**Kick-off: Western curb bit**

Trainers and show riders of finished Western horses keep asking us for a leverage bit that is legal in the ring and pleasant for the horse to carry. We plan 400 a year. Straps, reins and curb chain are sold separately.

**Fit and class rules**
- Mouth: 127 mm clear between the cheeks, within 2 mm.
- Cheek: 216 mm at most, over everything.
- Mouthpiece: 8 to 19 mm thick where it lies on the jaw. Its raised middle may stand 89 mm above the bars at most; riders want at least 60 mm, and room for the tongue.
- Straps are 13 to 19 mm wide. The headstall and curb strap share the upper attachment, where buyers prefer a 31 mm opening. The lower one takes a rein.

**Use**
- Leverage between 1.5 and 2.2 to 1, rein attachment to headstall attachment.
- A rein led sideways must turn its own cheek outward by at least 90 degrees and leave the other alone.
- The tongue should have something to keep it busy. No running gap in the mouth over 0.5 mm.
- A hard pull is 150 N on each rein. Nothing may stay bent.
- Mass: 600 g at most.
- Saliva, sweat and rinsing, with no lubricant. The cheeks must stay bright. The mouthpiece may rust and darken, as these riders like it to.
- The outer faces need ornament in a contrasting warm colour.

**Cost:** $90 ex works. At this volume we can't carry expensive tooling.

**Shop:** We are a small bit and spur maker. We have saws, presses, a forge, lathes, a mill, benders, welding, brazing, engraving and polishing. Outside we use foundries, laser cutters, platers, wire formers, heading shops, fastener dealers and metal stockists, who keep the common sizes.

## Design

**1. What a 150 N rein does to the bit**

I set the headstall ring's centre 64.5 mm above the bar axis. The rein ring's centre is 88.4 mm below it and 51.1 mm behind, which is 102 mm away. The leverage is 102/64.5 = 1.58.

- Rein square to the upper shank: the curb strap pulls 150 × 88.4/64.5 = 206 N, and each sleeve carries 206 + 150 = 356 N.
- Rein square to its own lever, the worst angle: the strap pulls 150 × 102/64.5 = 237 N, and the sleeve carries about 375 N.

If the palate stops the bit before the strap does, each bar end takes up to 150 × 102 = 15,300 N·mm of twist.

**2. A cheek that turns alone**

A rigid cheek can't follow a sideways rein. I weld an upright sleeve to each end of the mouthpiece and run the shank through it. The rein ring lies well behind the sleeve's axis, so a sideways rein turns the cheek.

A short hinge eye would be lighter, but the twist becomes a couple on its ends. Over 20 mm that is 15,300/20 = 765 N; over my 46.5 mm it is 329 N. The bore is 8.4 mm on an 8 mm rod. That play lets the rein ring rock about 0.4 × 102/46.5 = 0.9 mm either way.

**3. Keeping the shank in its sleeve**

Two stops welded to a plain shank would do it. But the lower stop's weld, 82.2 mm from the rein ring's centre, would see 150 × 82.2 = 12,330 N·mm at the worst angle. With 50.3 mm³ of section modulus, that is 245 MPa. I take 205 MPa as the yield of 304 beside a weld.

So a brace of the same rod bows round the sleeve and joins the shank above and below it. Its weld beads have flat faces 24 mm above and below the bar axis. These hold the sleeve with 1.5 mm of end play. The highest single-rod stress below the sleeve moves to the end of the lower seam, where the lever is at most about 62.4 mm: 150 × 62.4/50.3 = 186 MPa.

**4. Rod size against mass**

Shanks and braces in 8 mm rod weigh about 176 g of a 533 g bit. In 10 mm they would add about 99 g and break the 600 g limit. 9 mm would fit, but it is a less common size, and we need only some 189 m a year. I drew 8 mm and kept the lower shank short. One 20 mm longer would raise the leverage to 1.89, but it would see 150 × 82.7/50.3 = 247 MPa at the worst rein angle, against 205. Mine sees 186 MPa, which leaves a thin reserve of 9%.

**5. Rings inside 216 mm**

Both rings are 6 mm wire, with a 31 mm opening above, as buyers prefer, and 26 mm below. In 5 mm wire I estimate the upper ring at 200 MPa at the worst rein angle, against 205; in 6 mm it is at about 118 MPa. The cheek measures 201.7 mm over the rings. With a lower shank 20 mm longer it would be 220.3 mm, and over the limit. The upper shank can't give up any length: its 19 mm above the sleeve's upper stop is already full, with the brace joint, three studs and the ring weld.

**6. Something for the tongue**

A roller hung in the raised middle would fill the tongue's room. I put one copper roller on each bar instead. It is a barrel, 14.6 mm across in the middle and 12.6 mm at the ends, level with the heel and collar beside it. It turns with 0.3 mm of bore clearance and 0.4 mm of total end play. A pressed collar closes each core, then is welded in. A screwed cap could come loose in the mouth.

**7. The port and its bars as one casting**

An arch of bent rod with a plate spoon would put welds in the mouth's most loaded piece. One investment casting includes arch, spoon, heels and both bars, and needs only a two-part wax die.

- The arch leaves 30 mm between the heels and 34 mm of height above the bar axis.
- The spoon reaches 71 mm. It curls back, so its curved front meets the palate as the bit tips.
- With the jaw under the heels alone, the 10.2 mm core sees 375 × 40/104 = 144 MPa.
- The 9.03 mm spigot under full twist sees 15,300/145 = 106 MPa in shear, equivalent to 183 MPa.

I specify weldable cast steel G20Mn5, normalised to 300 MPa yield. It rusts and darkens as riders want.

**8. Ornament that needs no heat**

Each cheek has 25 domed bronze studs, pressed cold into drilled seats after polishing. Brazing 50 studs would bring heat and flux to finished cheeks and swivels. The holes lie near the rod's neutral axis for a pull in the cheek's plane, so they cost little strength.

**How each piece is made**

- Port: investment cast, bars turned, ends coped to the sleeves on the mill, tumbled. The arch's crown is 7 mm thick and the heels are 12.6 mm, so each heel needs its own riser, set on stock that is turned away.
- Collar: mild steel, turned, reamed and parted from bar.
- Roller: copper bar, drilled, turned, parted and faced.
- Sleeve: 304, turned from thick tube; its bore is drilled to size after welding.
- Shank and brace: cold-drawn 304 rod, bent cold, so no cheek dies. Arcs and straights only, with no bend tighter than 12 mm radius. Seats are drilled on the mill.
- Rings: 304 wire, coiled, with a 1 mm gap for a full butt weld.
- Studs: phosphor bronze wire, cold headed and knurled, 20,000 a year.
- Bought in: castings, headed studs, bar, tube, wire and 309L filler rod, which joins carbon steel to stainless.

**Order of assembly**

1. Slide a roller on each core and press the collar to its shoulder.
2. Jig the sleeves in the copes, warm the spigots, shield the copper and weld. Drill the sleeves.
3. Butt weld the rings.
4. Push each shank up through its sleeve, straight end first. Weld on both rings.
5. Clamp the brace against the shank. Hold the sleeve up against a fixture stop, put a slotted 1.5 mm copper shim under it, and weld the lower seam from both faces.
6. Let the sleeve down on that bead. Put the shim between sleeve and stop, weld the brace's top against it, and pull the shim out.
7. Polish, passivate the cheeks, wash, and oil the mouth.
8. Press in the studs and work every joint.

**Check against the brief**

- Mouth width: met, 127 mm.
- Cheek length: met, 201.7 mm.
- Bar thickness: met, 12.6 to 14.6 mm, and up to 17 mm at the sleeve weld.
- Raised middle: met, 71 mm, with tongue room below.
- Something for the tongue: met, a turning copper roller on each bar.
- Straps: met, 31 and 26 mm openings for 19 mm straps.
- Preferred 31 mm upper opening: met, 31 mm.
- Leverage: met, 1.58.
- Swivel: met, about 241 degrees outward, each cheek alone. Dry wear of 304 on 304 is to be tested.
- Running gap in the mouth: met, 0.4 mm as drawn with the roller pushed to one end; the tolerances on core and roller length may add 0.1 mm at most between them. The rounded rims make the groove wider at the surface. The cheek's 1.5 mm end play lies outside the mouth, beside the lips; whether it pinches there is to be tested.
- Hard pull: met by sums for the lower shank and the headstall ring. At their worst rein angles they reach 186 MPa (150 × 62.4/50.3) and an estimated 118 MPa, against 205, so the shank starts to yield near 165 N. Square to the upper shank, the lower shank is at 150 × 42.2/50.3 = 126 MPa. A 300 N snatch bends the cheek at either angle. Beside the sleeve it isn't shown yet: the shank alone would see 245 MPa at the lower stop, so the share that the brace takes must be worked out before release, and then tested.
- Port arch: to be tested. With the jaw under the heels alone I estimate 208 MPa at 356 N a side, and so 220 MPa at 375 N, against 300. The foundry must hold the grade.
- Mass: met, about 533 g (cheeks and sleeves 326, port 148, rollers 32, the rest small parts and weld).
- Bright cheeks, seasoning mouth, warm ornament: met by 304, bare steel and copper, and bronze.
- Cost: not costed, so the $90 isn't shown. Stock rod and wire, the two-part wax die and the pressed studs serve it, but bought-in prices and our shop hours must be added up before release.

Two more trade-offs: the rollers can't be replaced, because their collars are welded in. The brace passes the sleeve's lip by only 1.5 mm, or 1.0 mm with all play taken up.

design.py (build123d, millimetres) builds the pieces and their assembly, and ends with product, the parts list, where each made piece names the folder of its shop programs. Its other words: bodies: what moves as one, the first standing still; joins: how the copies of a body hold; joints: a tree, each at 0 in the pose drawn; stops: copies that meet at the end of a range; order: each copy with the way it comes from, and how far; show: about six seconds of the product at work; stands: false if it is held, hung or bolted down; yearly: how many are made in a year; spec: the ratings, loads, sizes and flows of such a product.

FILE: design.py
"""Western curb bit: cathedral port, copper rollers and dotted swivel cheeks."""
from functools import cache
from math import degrees, sqrt

from build123d import *


# Mouthpiece: the bars lie along Y, measured from the middle of the mouth
MOUTH = 127
SLEEVE_D, SLEEVE_L, SLEEVE_EDGE = 13, 46.5, 1
SLEEVE_BORE, BORE_CHAMFER = 8.4, 0.3  # the shank swivels in it; the rollers' bores have the same chamfer
END_PLAY = 1.5  # the thickness of the slotted copper shim that the beads at the sleeve's ends are laid against
THRUST_Y = (SLEEVE_L + END_PLAY) / 2  # the beads' thrust faces; the welding fixture's sleeve stop stands level with the upper one
CHEEK_Y = (MOUTH + SLEEVE_D) / 2
BAR_D, RIM_R = 12.6, 0.4  # heels, collars and the rollers' ends
HEEL_IN, HEEL_OUT, HEEL_BLEND = 15, 30, 3.5
ROLLER_D, ROLLER_L, ROLLER_GAP = 14.6, 27.5, 0.2
ROLLER_BORE, CORE_D, CORE_R = 10.5, 10.2, 0.4  # the rollers turn on cores that are one with the port
COLLAR_BORE, SPIGOT_D, SPIGOT_R = 9, 9.03, 0.2  # each collar is pressed on to a shoulder, which sets the roller's play
COLLAR_Y, COLLAR_L = HEEL_OUT + ROLLER_L + 2 * ROLLER_GAP, 3
CAST_END = CHEEK_Y - 2  # the bars as cast, before they are turned and coped

# Port: it rises along Z on one curve, whose crown stands furthest forward; points are (y, z)
BOW_R, BOW_CROWN = 62, 29.5
BOW_X = sqrt(BOW_R**2 - BOW_CROWN**2)
ARCH = [
    ((16.5, 0), (27, 0), 11),
    ((16.3, 7), (26, 7), 10),
    ((15, 14.5), (25, 15), 8.5),
    ((13, 22), (24, 25), 7.6),
    ((10, 29), (19.5, 37.5), 7.2),
    ((5.5, 33), (11.5, 46), 7.1),
    ((0, 34), (0, 50), 7),
]
ARCH_EDGE = 0.36  # the radius beside its flat faces, as a share of the thickness
SPOON_T, SPOON_EDGE, WING_R, WINDOW_R = 5, 1.5, 2, 0.5  # its back is like its front
SPOON_FRONT = BOW_R + 3.3  # nearly flush with the arch's front
SPOON_ROOT, SPOON_NECK, SPOON_WING, SPOON_TIP = (7.5, 44), (7, 50), (17, 57), (0, 71)
WINDOW_FOOT, WINDOW_WAIST, WINDOW_WING, WINDOW_TOP = (0, 55), (3, 60.5), (10, 62), (0, 67)

# Cheeks: drawn flat, with the sleeve's axis along Y and the rein ring toward +X
ROD_D, ROD_CHAMFER = 8, 0.8
SHANK_TOP, SHANK_STRAIGHT, SHANK_FOOT = 43, 67, 16
SHANK_BENDS = [(35, 50), (18, 65)]  # angle, radius; a longer second bend would overload the rod at the seam's end
LOOP_R, LOOP_Y, LOOP_ANGLE, BRACE_STRAIGHT = 26, 5.5, 126, 9
BRACE_BENDS = [(25, 35), (100, 12)]  # the curl lies against the shank, and the waist passes the sleeve's lip by 1.5
HORN = 3  # the brace's cope ends this far short of the shank's axis
TAIL_L, TAIL_D, TIP_R = 12, [ROD_D, 7.6, 6.5, 4.7, 2.2], 1  # diameters at even steps to the tip
WIRE_D, HEADSTALL_RING_D, REIN_RING_D = 6, 31, 26
BUTT_GAP, BUTT_CHAMFER = 1, 0.5  # between a hoop's ends, so that its butt weld goes right through
DOT_D, DOT_RIM = 3.6, 0.3
STEM_D, STEM_L, STEM_LEAD = 2.08, 2, 0.2  # each dot has a knurled stem
SEAT_D, SEAT_DEPTH, HOLE_D, HOLE_DEPTH = 3.8, 0.6, 2, 3  # its spot face, and the hole that it is pressed into
UPPER_DOTS, LOWER_DOTS, BRACE_DOTS = (3.8, 6.3, 3), (73, 6.4, 10), (9, 7.2, 12)  # first, pitch and count along the rod

# Weld beads; a fillet is lofted through sections: place along it, drop, width and thickness
COLLAR_WELD = [(-3.5, 0, 12.2, 12.2), (-1.5, 0, 14, 13.2), (0.5, 0, 17, 13.8), (3, 0, 16.5, 13.8), (6, 0, 10, 12.4)]
RING_WELD = [(-3.5, 0, 7.6, 7.4), (-1, 0, 9.4, 7.6), (1, 0, 13, 6.8), (3.2, 0, 17, 4.2)]  # one shape serves both rings
BUTT_WELD = [(-2, 0, 5.3, 5.4), (0, 0, 6.3, 6.4), (2, 0, 5.3, 5.4)]
BRACE_WELD = [(2.2, 1.2, 15.6, 5.8), (3.2, 1.4, 15, 8.7), (5, 2.3, 12, 8.4), (6.4, 1, 7.2, 6.6)]
RIPPLE_D, RIPPLES = 7, (68.5, 3, 7)

LEAN, BAR_HEIGHT = 30, 121.1
LEFT_SWIVEL, RIGHT_SWIVEL = -24, -2
SWIVEL_IN, SWIVEL_OUT = 63.5, 241.5  # from straight back, until the brace or one of its dots meets the roller
STOP_DOT = 18  # that dot's place on its cheek
REIN_PULL = 150  # newtons on each rein ring, in a hard pull

with BuildLine() as shank_line:
    leg = Line((0, SHANK_TOP), (0, SHANK_TOP - SHANK_STRAIGHT))
    for angle, radius in SHANK_BENDS:
        leg = JernArc(leg @ 1, leg % 1, radius, angle)
    Line(leg @ 1, leg @ 1 + (leg % 1) * SHANK_FOOT)
with BuildLine() as brace_line:
    leg = JernArc((0, LOOP_Y + LOOP_R), (1, 0), LOOP_R, -LOOP_ANGLE)
    leg = Line(leg @ 1, leg @ 1 + (leg % 1) * BRACE_STRAIGHT)
    for angle, radius in BRACE_BENDS:
        leg = JernArc(leg @ 1, leg % 1, radius, angle)
SHANK, BRACE = shank_line.wire(), brace_line.wire()
TAIL_START = BRACE.length - TAIL_L


def across(path, distance):
    """The plane square to a rod, so far along it."""
    t = distance / path.length
    return Plane(path @ t, x_dir=(0, 0, 1), z_dir=path % t)


def along(path, first, pitch, count, aside=0):
    return [across(path, first + k * pitch).from_local_coords((0, -aside)) for k in range(count)]


def on_bow(y, z):
    return Vector(BOW_X - sqrt(BOW_R**2 - (z - BOW_CROWN) ** 2), y, z)


def flipped(point):
    return -point[0], point[1]


SHANK_SEATS = along(SHANK, *UPPER_DOTS) + along(SHANK, *LOWER_DOTS)
BRACE_SEATS = along(BRACE, *BRACE_DOTS)
HEADSTALL_AT = SHANK @ 0 - (SHANK % 0) * (HEADSTALL_RING_D / 2 + WIRE_D)
REIN_AT = SHANK @ 1 + (SHANK % 1) * (REIN_RING_D / 2 + WIRE_D)
CURB_PULL = round(REIN_PULL * -REIN_AT.Y / HEADSTALL_AT.Y)  # newtons from the curb strap on each headstall ring


def make_spoon():
    with BuildPart() as spoon:
        with BuildSketch(Plane.YZ) as outline:
            with BuildLine():
                neck = Line(SPOON_ROOT, SPOON_NECK)
                TangentArc(SPOON_NECK, SPOON_WING, tangent=neck % 1)
                mirror(about=Plane.YZ)
                ThreePointArc(SPOON_WING, SPOON_TIP, flipped(SPOON_WING))
                Line(SPOON_ROOT, flipped(SPOON_ROOT))
            make_face()
            fillet(outline.vertices().group_by(Axis.Y)[-1], WING_R)
        extrude(amount=BOW_R / 2, both=True)
        with BuildSketch(Plane.XZ), Locations((BOW_X, BOW_CROWN)):
            Circle(SPOON_FRONT)
            Circle(SPOON_FRONT - SPOON_T, mode=Mode.SUBTRACT)
        extrude(amount=HEEL_OUT, both=True, mode=Mode.INTERSECT)
        rims = spoon.faces().sort_by(SortBy.AREA)[-2:].edges()
        fillet([e for e in rims if e.center().Z > SPOON_ROOT[1] + 1], SPOON_EDGE)
        with BuildSketch(Plane.YZ) as window:
            with BuildLine():
                ThreePointArc(WINDOW_FOOT, WINDOW_WAIST, WINDOW_WING)
                mirror(about=Plane.YZ)
                ThreePointArc(WINDOW_WING, WINDOW_TOP, flipped(WINDOW_WING))
            make_face()
            fillet(window.vertices(), WINDOW_R)
        extrude(amount=BOW_R / 2, both=True, mode=Mode.SUBTRACT)
        fillet([e for f in spoon.faces() for rim in f.inner_wires() for e in rim.edges()], WINDOW_R)
    return spoon.part


def make_port_casting():
    spoon = make_spoon()
    with BuildPart() as casting:
        for inner, outer, thick in ARCH + [(flipped(a), flipped(b), t) for a, b, t in ARCH[-2::-1]]:
            span = on_bow(*outer) - on_bow(*inner)
            middle = on_bow((inner[0] + outer[0]) / 2, (inner[1] + outer[1]) / 2)
            with BuildSketch(Plane(middle, x_dir=span, z_dir=Vector(1, 0, 0).cross(span))):
                RectangleRounded(span.length, thick, ARCH_EDGE * thick)
        arch = loft()
        with BuildSketch():
            with BuildLine():
                nose = CenterArc((0, HEEL_IN + BAR_D / 2), BAR_D / 2, -90, 90)
                Polyline(nose @ 1, (BAR_D / 2, CAST_END), (0, CAST_END), nose @ 0)
            make_face()
            mirror(about=Plane.XZ)
        heels = revolve(axis=Axis.Y)
        fillet(new_edges(arch, heels, combined=casting.part), HEEL_BLEND)
        add(spoon)
    return casting.part


def make_port():
    """Port, heels and both bars in one piece: each bar is turned to core and spigot, and coped to its sleeve."""
    casting = make_port_casting()
    with BuildPart() as port:
        add(casting)
        with BuildSketch():
            with BuildLine():
                rim = CenterArc((BAR_D / 2 - RIM_R, HEEL_OUT - RIM_R), RIM_R, 15, 75)
                core = FilletPolyline(rim @ 1, (CORE_D / 2, HEEL_OUT), (CORE_D / 2, COLLAR_Y), radius=CORE_R)
                spigot = FilletPolyline(core @ 1, (SPIGOT_D / 2, COLLAR_Y), (SPIGOT_D / 2, CHEEK_Y), radius=SPIGOT_R)
                Polyline(spigot @ 1, (BAR_D, CHEEK_Y), (BAR_D, HEEL_OUT), rim @ 0)
            make_face()
            mirror(about=Plane.XZ)
        revolve(axis=Axis.Y, mode=Mode.SUBTRACT)
        with Locations((0, -CHEEK_Y), (0, CHEEK_Y)):
            Cylinder(SLEEVE_D / 2, SLEEVE_L, mode=Mode.SUBTRACT)
    return port.part


def make_collar():
    """It faces the roller at z = 0; the weld fills the groove between its back, the spigot and the sleeve."""
    with BuildPart() as collar:
        with BuildSketch(Plane.XZ) as section:
            with Locations((COLLAR_BORE / 2, 0)):
                Rectangle((BAR_D - COLLAR_BORE) / 2, COLLAR_L, align=Align.MIN)
            inner, outer = section.vertices().group_by(Axis.Y)[0].sort_by(Axis.X)
            chamfer(inner, SPIGOT_R)
            fillet(section.vertices().sort_by_distance(outer)[0], RIM_R)
        revolve(axis=Axis.Z)
    return collar.part


def make_roller():
    with BuildPart() as roller:
        with BuildSketch(Plane.XZ) as section:
            with BuildLine():
                barrel = ThreePointArc((BAR_D / 2, 0), (ROLLER_D / 2, ROLLER_L / 2), (BAR_D / 2, ROLLER_L))
                Polyline(barrel @ 1, (ROLLER_BORE / 2, ROLLER_L), (ROLLER_BORE / 2, 0), barrel @ 0)
            make_face()
            fillet(section.vertices().group_by(Axis.X)[-1], RIM_R)
            chamfer(section.vertices().group_by(Axis.X)[0], BORE_CHAMFER)
        revolve(axis=Axis.Z)
    return roller.part


def make_sleeve():
    with BuildPart() as sleeve:
        with BuildSketch(Plane.XZ) as section:
            with Locations((SLEEVE_BORE / 2, 0)):
                Rectangle((SLEEVE_D - SLEEVE_BORE) / 2, SLEEVE_L, align=(Align.MIN, Align.CENTER))
            fillet(section.vertices().group_by(Axis.X)[-1], SLEEVE_EDGE)
            chamfer(section.vertices().group_by(Axis.X)[0], BORE_CHAMFER)
        revolve(axis=Axis.Z)
    return sleeve.part


@cache
def make_shank_rod():
    with BuildPart() as rod:
        with BuildSketch(across(SHANK, 0)):
            Circle(ROD_D / 2)
        sweep(path=SHANK)
        chamfer(rod.faces().filter_by(GeomType.PLANE).edges(), ROD_CHAMFER)
    return rod.part


@cache
def make_tail():
    with BuildPart() as tail:
        for k, d in enumerate(TAIL_D):
            with BuildSketch(across(BRACE, TAIL_START + TAIL_L * k / (len(TAIL_D) - 1))):
                Circle(d / 2)
        loft()
        fillet(tail.edges().sort_by(SortBy.LENGTH)[0], TIP_R)
    return tail.part


@cache
def make_brace_rod():
    tail = make_tail()
    with BuildPart() as rod:
        with BuildSketch(across(BRACE, HORN)):
            Circle(ROD_D / 2)
        sweep(path=BRACE.trim(HORN / BRACE.length, TAIL_START / BRACE.length))
        add(tail)
        with Locations(BRACE @ 0):
            Cylinder(ROD_D / 2, 2 * ROD_D, rotation=(90, 0, 0), mode=Mode.SUBTRACT)
    return rod.part


def with_seats(rod, seats, side):
    """side: 1 for the left cheek, whose dots face +Z, and -1 for the right."""
    with BuildPart() as dotted:
        add(rod)
        with Locations(*[p + (0, 0, side * ROD_D / 2) for p in seats]):
            Cylinder(SEAT_D / 2, 2 * SEAT_DEPTH, mode=Mode.SUBTRACT)
            Cylinder(HOLE_D / 2, 2 * HOLE_DEPTH, mode=Mode.SUBTRACT)
    return dotted.part


def make_shank(side):
    return with_seats(make_shank_rod(), SHANK_SEATS, side)


def make_brace(side):
    return with_seats(make_brace_rod(), BRACE_SEATS, side)


def make_ring(opening):
    """The hoop's ends face each other at +Y, opposite the shank, where a butt weld closes it."""
    radius = (opening + WIRE_D) / 2
    gap = degrees(BUTT_GAP / radius)
    with BuildPart() as ring:
        with BuildSketch(Plane.YZ.rotated((0, 0, gap / 2))), Locations((radius, 0)):
            Circle(WIRE_D / 2)
        revolve(axis=Axis.Z, revolution_arc=360 - gap)
        chamfer(ring.faces().filter_by(GeomType.PLANE).edges(), BUTT_CHAMFER)
    return ring.part


def make_dot():
    with BuildPart() as dot:
        with BuildSketch(Plane.XZ) as section:
            with BuildLine():
                dome = CenterArc((0, DOT_RIM), DOT_D / 2, 0, 90)
                Polyline(dome @ 1, (0, -STEM_L), (STEM_D / 2, -STEM_L), (STEM_D / 2, 0), (DOT_D / 2, 0), dome @ 0)
            make_face()
            chamfer(section.vertices().group_by(Axis.Y)[0].sort_by(Axis.X)[-1], STEM_LEAD)
        revolve(axis=Axis.Z)
    return dot.part


def make_fillet_weld(plane, sections, *joined):
    with BuildPart() as weld:
        for offset, drop, wide, thick in sections:
            with BuildSketch(plane.offset(offset)), Locations((-drop, 0)):
                Ellipse(wide / 2, thick / 2)
        loft()
        add(joined, mode=Mode.SUBTRACT)
    return weld.part


def make_collar_weld():
    sleeve = Pos(0, 0, CHEEK_Y) * Cylinder(SLEEVE_D / 2, SLEEVE_L, rotation=(90, 0, 0))
    spigot = Cylinder(SPIGOT_D / 2, 2 * CHEEK_Y)
    return make_fillet_weld(Plane((0, 0, MOUTH / 2), x_dir=(0, 1, 0)), COLLAR_WELD, Pos(0, 0, COLLAR_Y) * make_collar(), spigot, sleeve)


def make_butt_weld():
    return make_fillet_weld(Plane.YZ, BUTT_WELD, Pos(0, -(HEADSTALL_RING_D + WIRE_D) / 2) * make_ring(HEADSTALL_RING_D))


def make_ring_weld():
    ring = Pos(HEADSTALL_AT) * make_ring(HEADSTALL_RING_D)
    return make_fillet_weld(Plane(SHANK @ 0, x_dir=(1, 0, 0), z_dir=(0, 1, 0)), RING_WELD, make_shank_rod(), ring)


def make_brace_weld():
    """Its flat underside is the sleeve's upper thrust face."""
    bead = make_fillet_weld(Plane.YZ.shift_origin(BRACE @ 0), BRACE_WELD, make_shank_rod(), make_brace_rod())
    return split(bead, Plane.ZX.offset(THRUST_Y))


def make_seam_weld(side):
    """One rippled pass in the groove between shank and brace; each face of a cheek has its own. Its flat top is the sleeve's lower thrust face."""
    joined = make_shank_rod(), make_brace_rod()
    with BuildPart() as weld:
        with Locations(*along(SHANK, *RIPPLES, aside=ROD_D / 2)):
            Sphere(RIPPLE_D / 2)
        add(joined, mode=Mode.SUBTRACT)
        split(bisect_by=Plane.XY, keep=Keep.TOP if side > 0 else Keep.BOTTOM)
        split(bisect_by=Plane.XZ.offset(THRUST_Y))
    return weld.part


POSE = Pos(0, 0, BAR_HEIGHT) * Rot(0, LEAN, 0)
BARS = [POSE * Rot(90, 0, 0), POSE * Rot(-90, 0, 0)]
LEFT = POSE * Pos(0, -CHEEK_Y, 0) * Rot(0, 0, LEFT_SWIVEL) * Rot(90, 0, 0)
RIGHT = POSE * Pos(0, CHEEK_Y, 0) * Rot(0, 0, RIGHT_SWIVEL) * Rot(90, 0, 0)
FOOT_TURN = Rot(0, 0, 180 + sum(angle for angle, _ in SHANK_BENDS))
TOP_TO_FOOT = Pos(SHANK @ 1) * FOOT_TURN * Pos(0, -SHANK_TOP)
BUTTS = [end * Pos(0, SHANK_TOP + opening + 1.5 * WIRE_D) for end, opening in ((Pos(), HEADSTALL_RING_D), (TOP_TO_FOOT, REIN_RING_D))]
DOTS = [cheek * Pos(p) * Rot(flip, 0, 0) * Pos(0, 0, ROD_D / 2 - SEAT_DEPTH)  # the right cheek is dotted like the left
        for cheek, flip in ((LEFT, 0), (RIGHT, 180)) for p in SHANK_SEATS + BRACE_SEATS]

if __name__ == "__main__":
    collar, roller, sleeve, dot = make_collar(), make_roller(), make_sleeve(), make_dot()
    headstall_ring, rein_ring = make_ring(HEADSTALL_RING_D), make_ring(REIN_RING_D)
    collar_weld, ring_weld, brace_weld = make_collar_weld(), make_ring_weld(), make_brace_weld()
    butt_weld, left_seam, right_seam = make_butt_weld(), make_seam_weld(1), make_seam_weld(-1)
    assembly = Compound(children=[
        POSE * make_port(),  # Port-1
        *[place * Pos(0, 0, HEEL_OUT + ROLLER_GAP) * roller for place in BARS],  # Roller
        *[place * Pos(0, 0, COLLAR_Y) * collar for place in BARS],  # Collar
        *[POSE * Pos(0, y, 0) * sleeve for y in (-CHEEK_Y, CHEEK_Y)],  # Sleeve
        LEFT * make_shank(1),  # Left shank-1
        RIGHT * make_shank(-1),  # Right shank-1
        LEFT * make_brace(1),  # Left brace-1
        RIGHT * make_brace(-1),  # Right brace-1
        *[cheek * Pos(HEADSTALL_AT) * headstall_ring for cheek in (LEFT, RIGHT)],  # Headstall ring
        *[cheek * Pos(REIN_AT) * FOOT_TURN * rein_ring for cheek in (LEFT, RIGHT)],  # Rein ring
        *[place * dot for place in DOTS],  # Dot
        *[place * collar_weld for place in BARS],  # Collar weld
        *[cheek * end * ring_weld for end in (Pos(), TOP_TO_FOOT) for cheek in (LEFT, RIGHT)],  # Ring weld
        *[cheek * butt * butt_weld for butt in BUTTS for cheek in (LEFT, RIGHT)],  # Butt weld
        *[cheek * brace_weld for cheek in (LEFT, RIGHT)],  # Brace weld
        *[cheek * left_seam for cheek in (LEFT, RIGHT)],  # Left seam weld
        *[cheek * right_seam for cheek in (LEFT, RIGHT)],  # Right seam weld
    ])


def way(place, direction):
    return (place * Pos(direction)).position - place.position


def laid(*beads):
    return {"put": list(beads), "in_place": "poured"}  # TIG welded in place


def made(name, finish="polished stainless steel", material="stainless steel 304"):
    return {name: {"folder": name.lower().replace(" ", "_"), "material": material, "finish": finish}}


FILLER = {"bought": "TIG filler rod ER309L 1.6 mm, as deposited", "material": "stainless steel 304", "finish": "polished stainless steel"}
GREY = "satin grey steel"
UP = way(POSE, (0, 0, 1))
bodies = {"left roller": ["Roller-1"], "mouthpiece": ["Port-1"], "right roller": ["Roller-2"]}
joints = [
    # The bit has no stop of its own for this: the rider's curb strap ends the turn after 30 to 45 degrees
    {"name": "tip", "type": "hinge", "on": "left roller", "moves": "mouthpiece", "at": (0, -HEEL_OUT - ROLLER_L / 2, BAR_HEIGHT), "axis": (0, -1, 0), "holds_by": "hand"},
    {"name": "roll", "type": "hinge", "on": "mouthpiece", "moves": "right roller", "at": (0, HEEL_OUT + ROLLER_L / 2, BAR_HEIGHT), "axis": (0, 1, 0)},
]
joins, stops, mouth_steps, cheek_steps = [], [], [], []
for k, hand, cheek, out, swivel in (1, "Left", LEFT, -1, LEFT_SWIVEL), (2, "Right", RIGHT, 1, RIGHT_SWIVEL):
    roller, collar, tube, bead = (f"{name}-{k}" for name in ("Roller", "Collar", "Sleeve", "Collar weld"))
    shank, brace, top, rein = f"{hand} shank-1", f"{hand} brace-1", f"Headstall ring-{k}", f"Rein ring-{k}"
    butts = {f"Butt weld-{k}": top, f"Butt weld-{k + 2}": rein}
    fillets = {f"Ring weld-{k}": top, f"Ring weld-{k + 2}": rein}
    seams = {f"{name} weld-{k}": brace for name in ("Left seam", "Right seam", "Brace")}
    dots = [f"Dot-{n + 1}" for n in range((k - 1) * len(DOTS) // 2, k * len(DOTS) // 2)]
    body, joint = f"{hand.lower()} cheek", f"{hand.lower()} swivel"
    limits = [-SWIVEL_IN - out * swivel, SWIVEL_OUT - out * swivel]
    bodies["mouthpiece"] += [collar, tube, bead]
    bodies[body] = [shank, brace, top, rein, *butts, *fillets, *seams, *dots]
    joints += [{"name": joint, "type": "hinge", "on": "mouthpiece", "moves": body, "at": cheek.position, "axis": UP * out, "range": limits, "holds_by": "hand"}]
    stops += [{"joint": joint, "at": at, "between": [name, roller]} for at, name in zip(limits, (brace, dots[STOP_DOT]))]
    joins += [["Port-1", collar, "press"], ["Port-1", tube, "weld"]] + [[bead, other, "weld"] for other in ("Port-1", collar, tube)]
    joins += [[shank, other, "weld"] for other in (brace, top, rein)] + [[*pair, "weld"] for pair in butts.items()]
    joins += [[name, parent, "weld"] for name, other in (fillets | seams).items() for parent in (shank, other)]
    joins += [[name, shank if n < len(SHANK_SEATS) else brace, "press"] for n, name in enumerate(dots)]
    mouth_steps += [*[{"put": [name], "from": (0, out, 0), "travel": 40} for name in (roller, collar, tube)], laid(bead)]
    cheek_steps += [
        *[{"group": f"welded {ring}", "steps": [{"put": [ring]}, laid(butt)]} for butt, ring in butts.items()],
        {"put": [shank], "from": -UP, "travel": 80},
        {"put": [f"@welded {rein}"], "from": way(cheek, SHANK % 1), "travel": 20},
        {"put": [f"@welded {top}"], "from": UP, "travel": 20},
        laid(*fillets),
        {"put": [brace], "from": way(cheek, (1, 0, 0)), "travel": 40},  # clamped flat in a fixture, with its cope and its curl on the shank
        # The fixture places the shank by a peg in its top dot's hole, and has a stop for the sleeve's top at THRUST_Y, opposite the brace
        # Both seams are laid first: the sleeve is held up against that stop, with the shim under it
        # The brace's top is welded last: the sleeve is let down on the seams, with the shim between it and the stop
        *[laid(name) for name in seams],
        {"put": dots, "from": way(cheek, (0, 0, -out)), "travel": 10},  # cold, after polishing
    ]

product = {
    "name": "Western curb bit",
    "yearly": 400,
    "pieces": made("Port", GREY, "cast steel") | made("Collar", GREY, "mild steel S235") | made("Roller", "copper", "copper")
    | made("Sleeve") | made("Left shank") | made("Right shank") | made("Left brace") | made("Right brace")
    | made("Headstall ring") | made("Rein ring") | made("Dot", "bronze", "phosphor bronze")
    | {f"{name} weld": FILLER for name in ("Ring", "Butt", "Brace", "Left seam", "Right seam")} | {"Collar weld": FILLER | {"finish": GREY}},
    "bodies": bodies,
    "joins": joins,
    "joints": joints,
    "stops": stops,
    "order": [{"put": ["Port-1"]}, *mouth_steps, *cheek_steps],
    "show": [
        {"move": {"left swivel": LEFT_SWIVEL, "right swivel": -RIGHT_SWIVEL}, "seconds": 0.7},
        {"move": {"tip": 35, "roll": 35}, "seconds": 1.2},
        {"move": {"tip": 0, "roll": 0}, "seconds": 1},
        {"move": {"left swivel": 60}, "seconds": 1},
        {"move": {"left swivel": 0, "right swivel": 100}, "seconds": 1.2},
        {"move": {"right swivel": 0, "roll": 360}, "seconds": 1.2},
    ],
    "stands": False,
    "spec": {"loads": [{"on": f"{ring} ring-{k}", "newtons": pull, "way": way(POSE, (1, 0, 0))}
                       for ring, pull in (("Rein", REIN_PULL), ("Headstall", CURB_PULL)) for k in (1, 2)]},
}
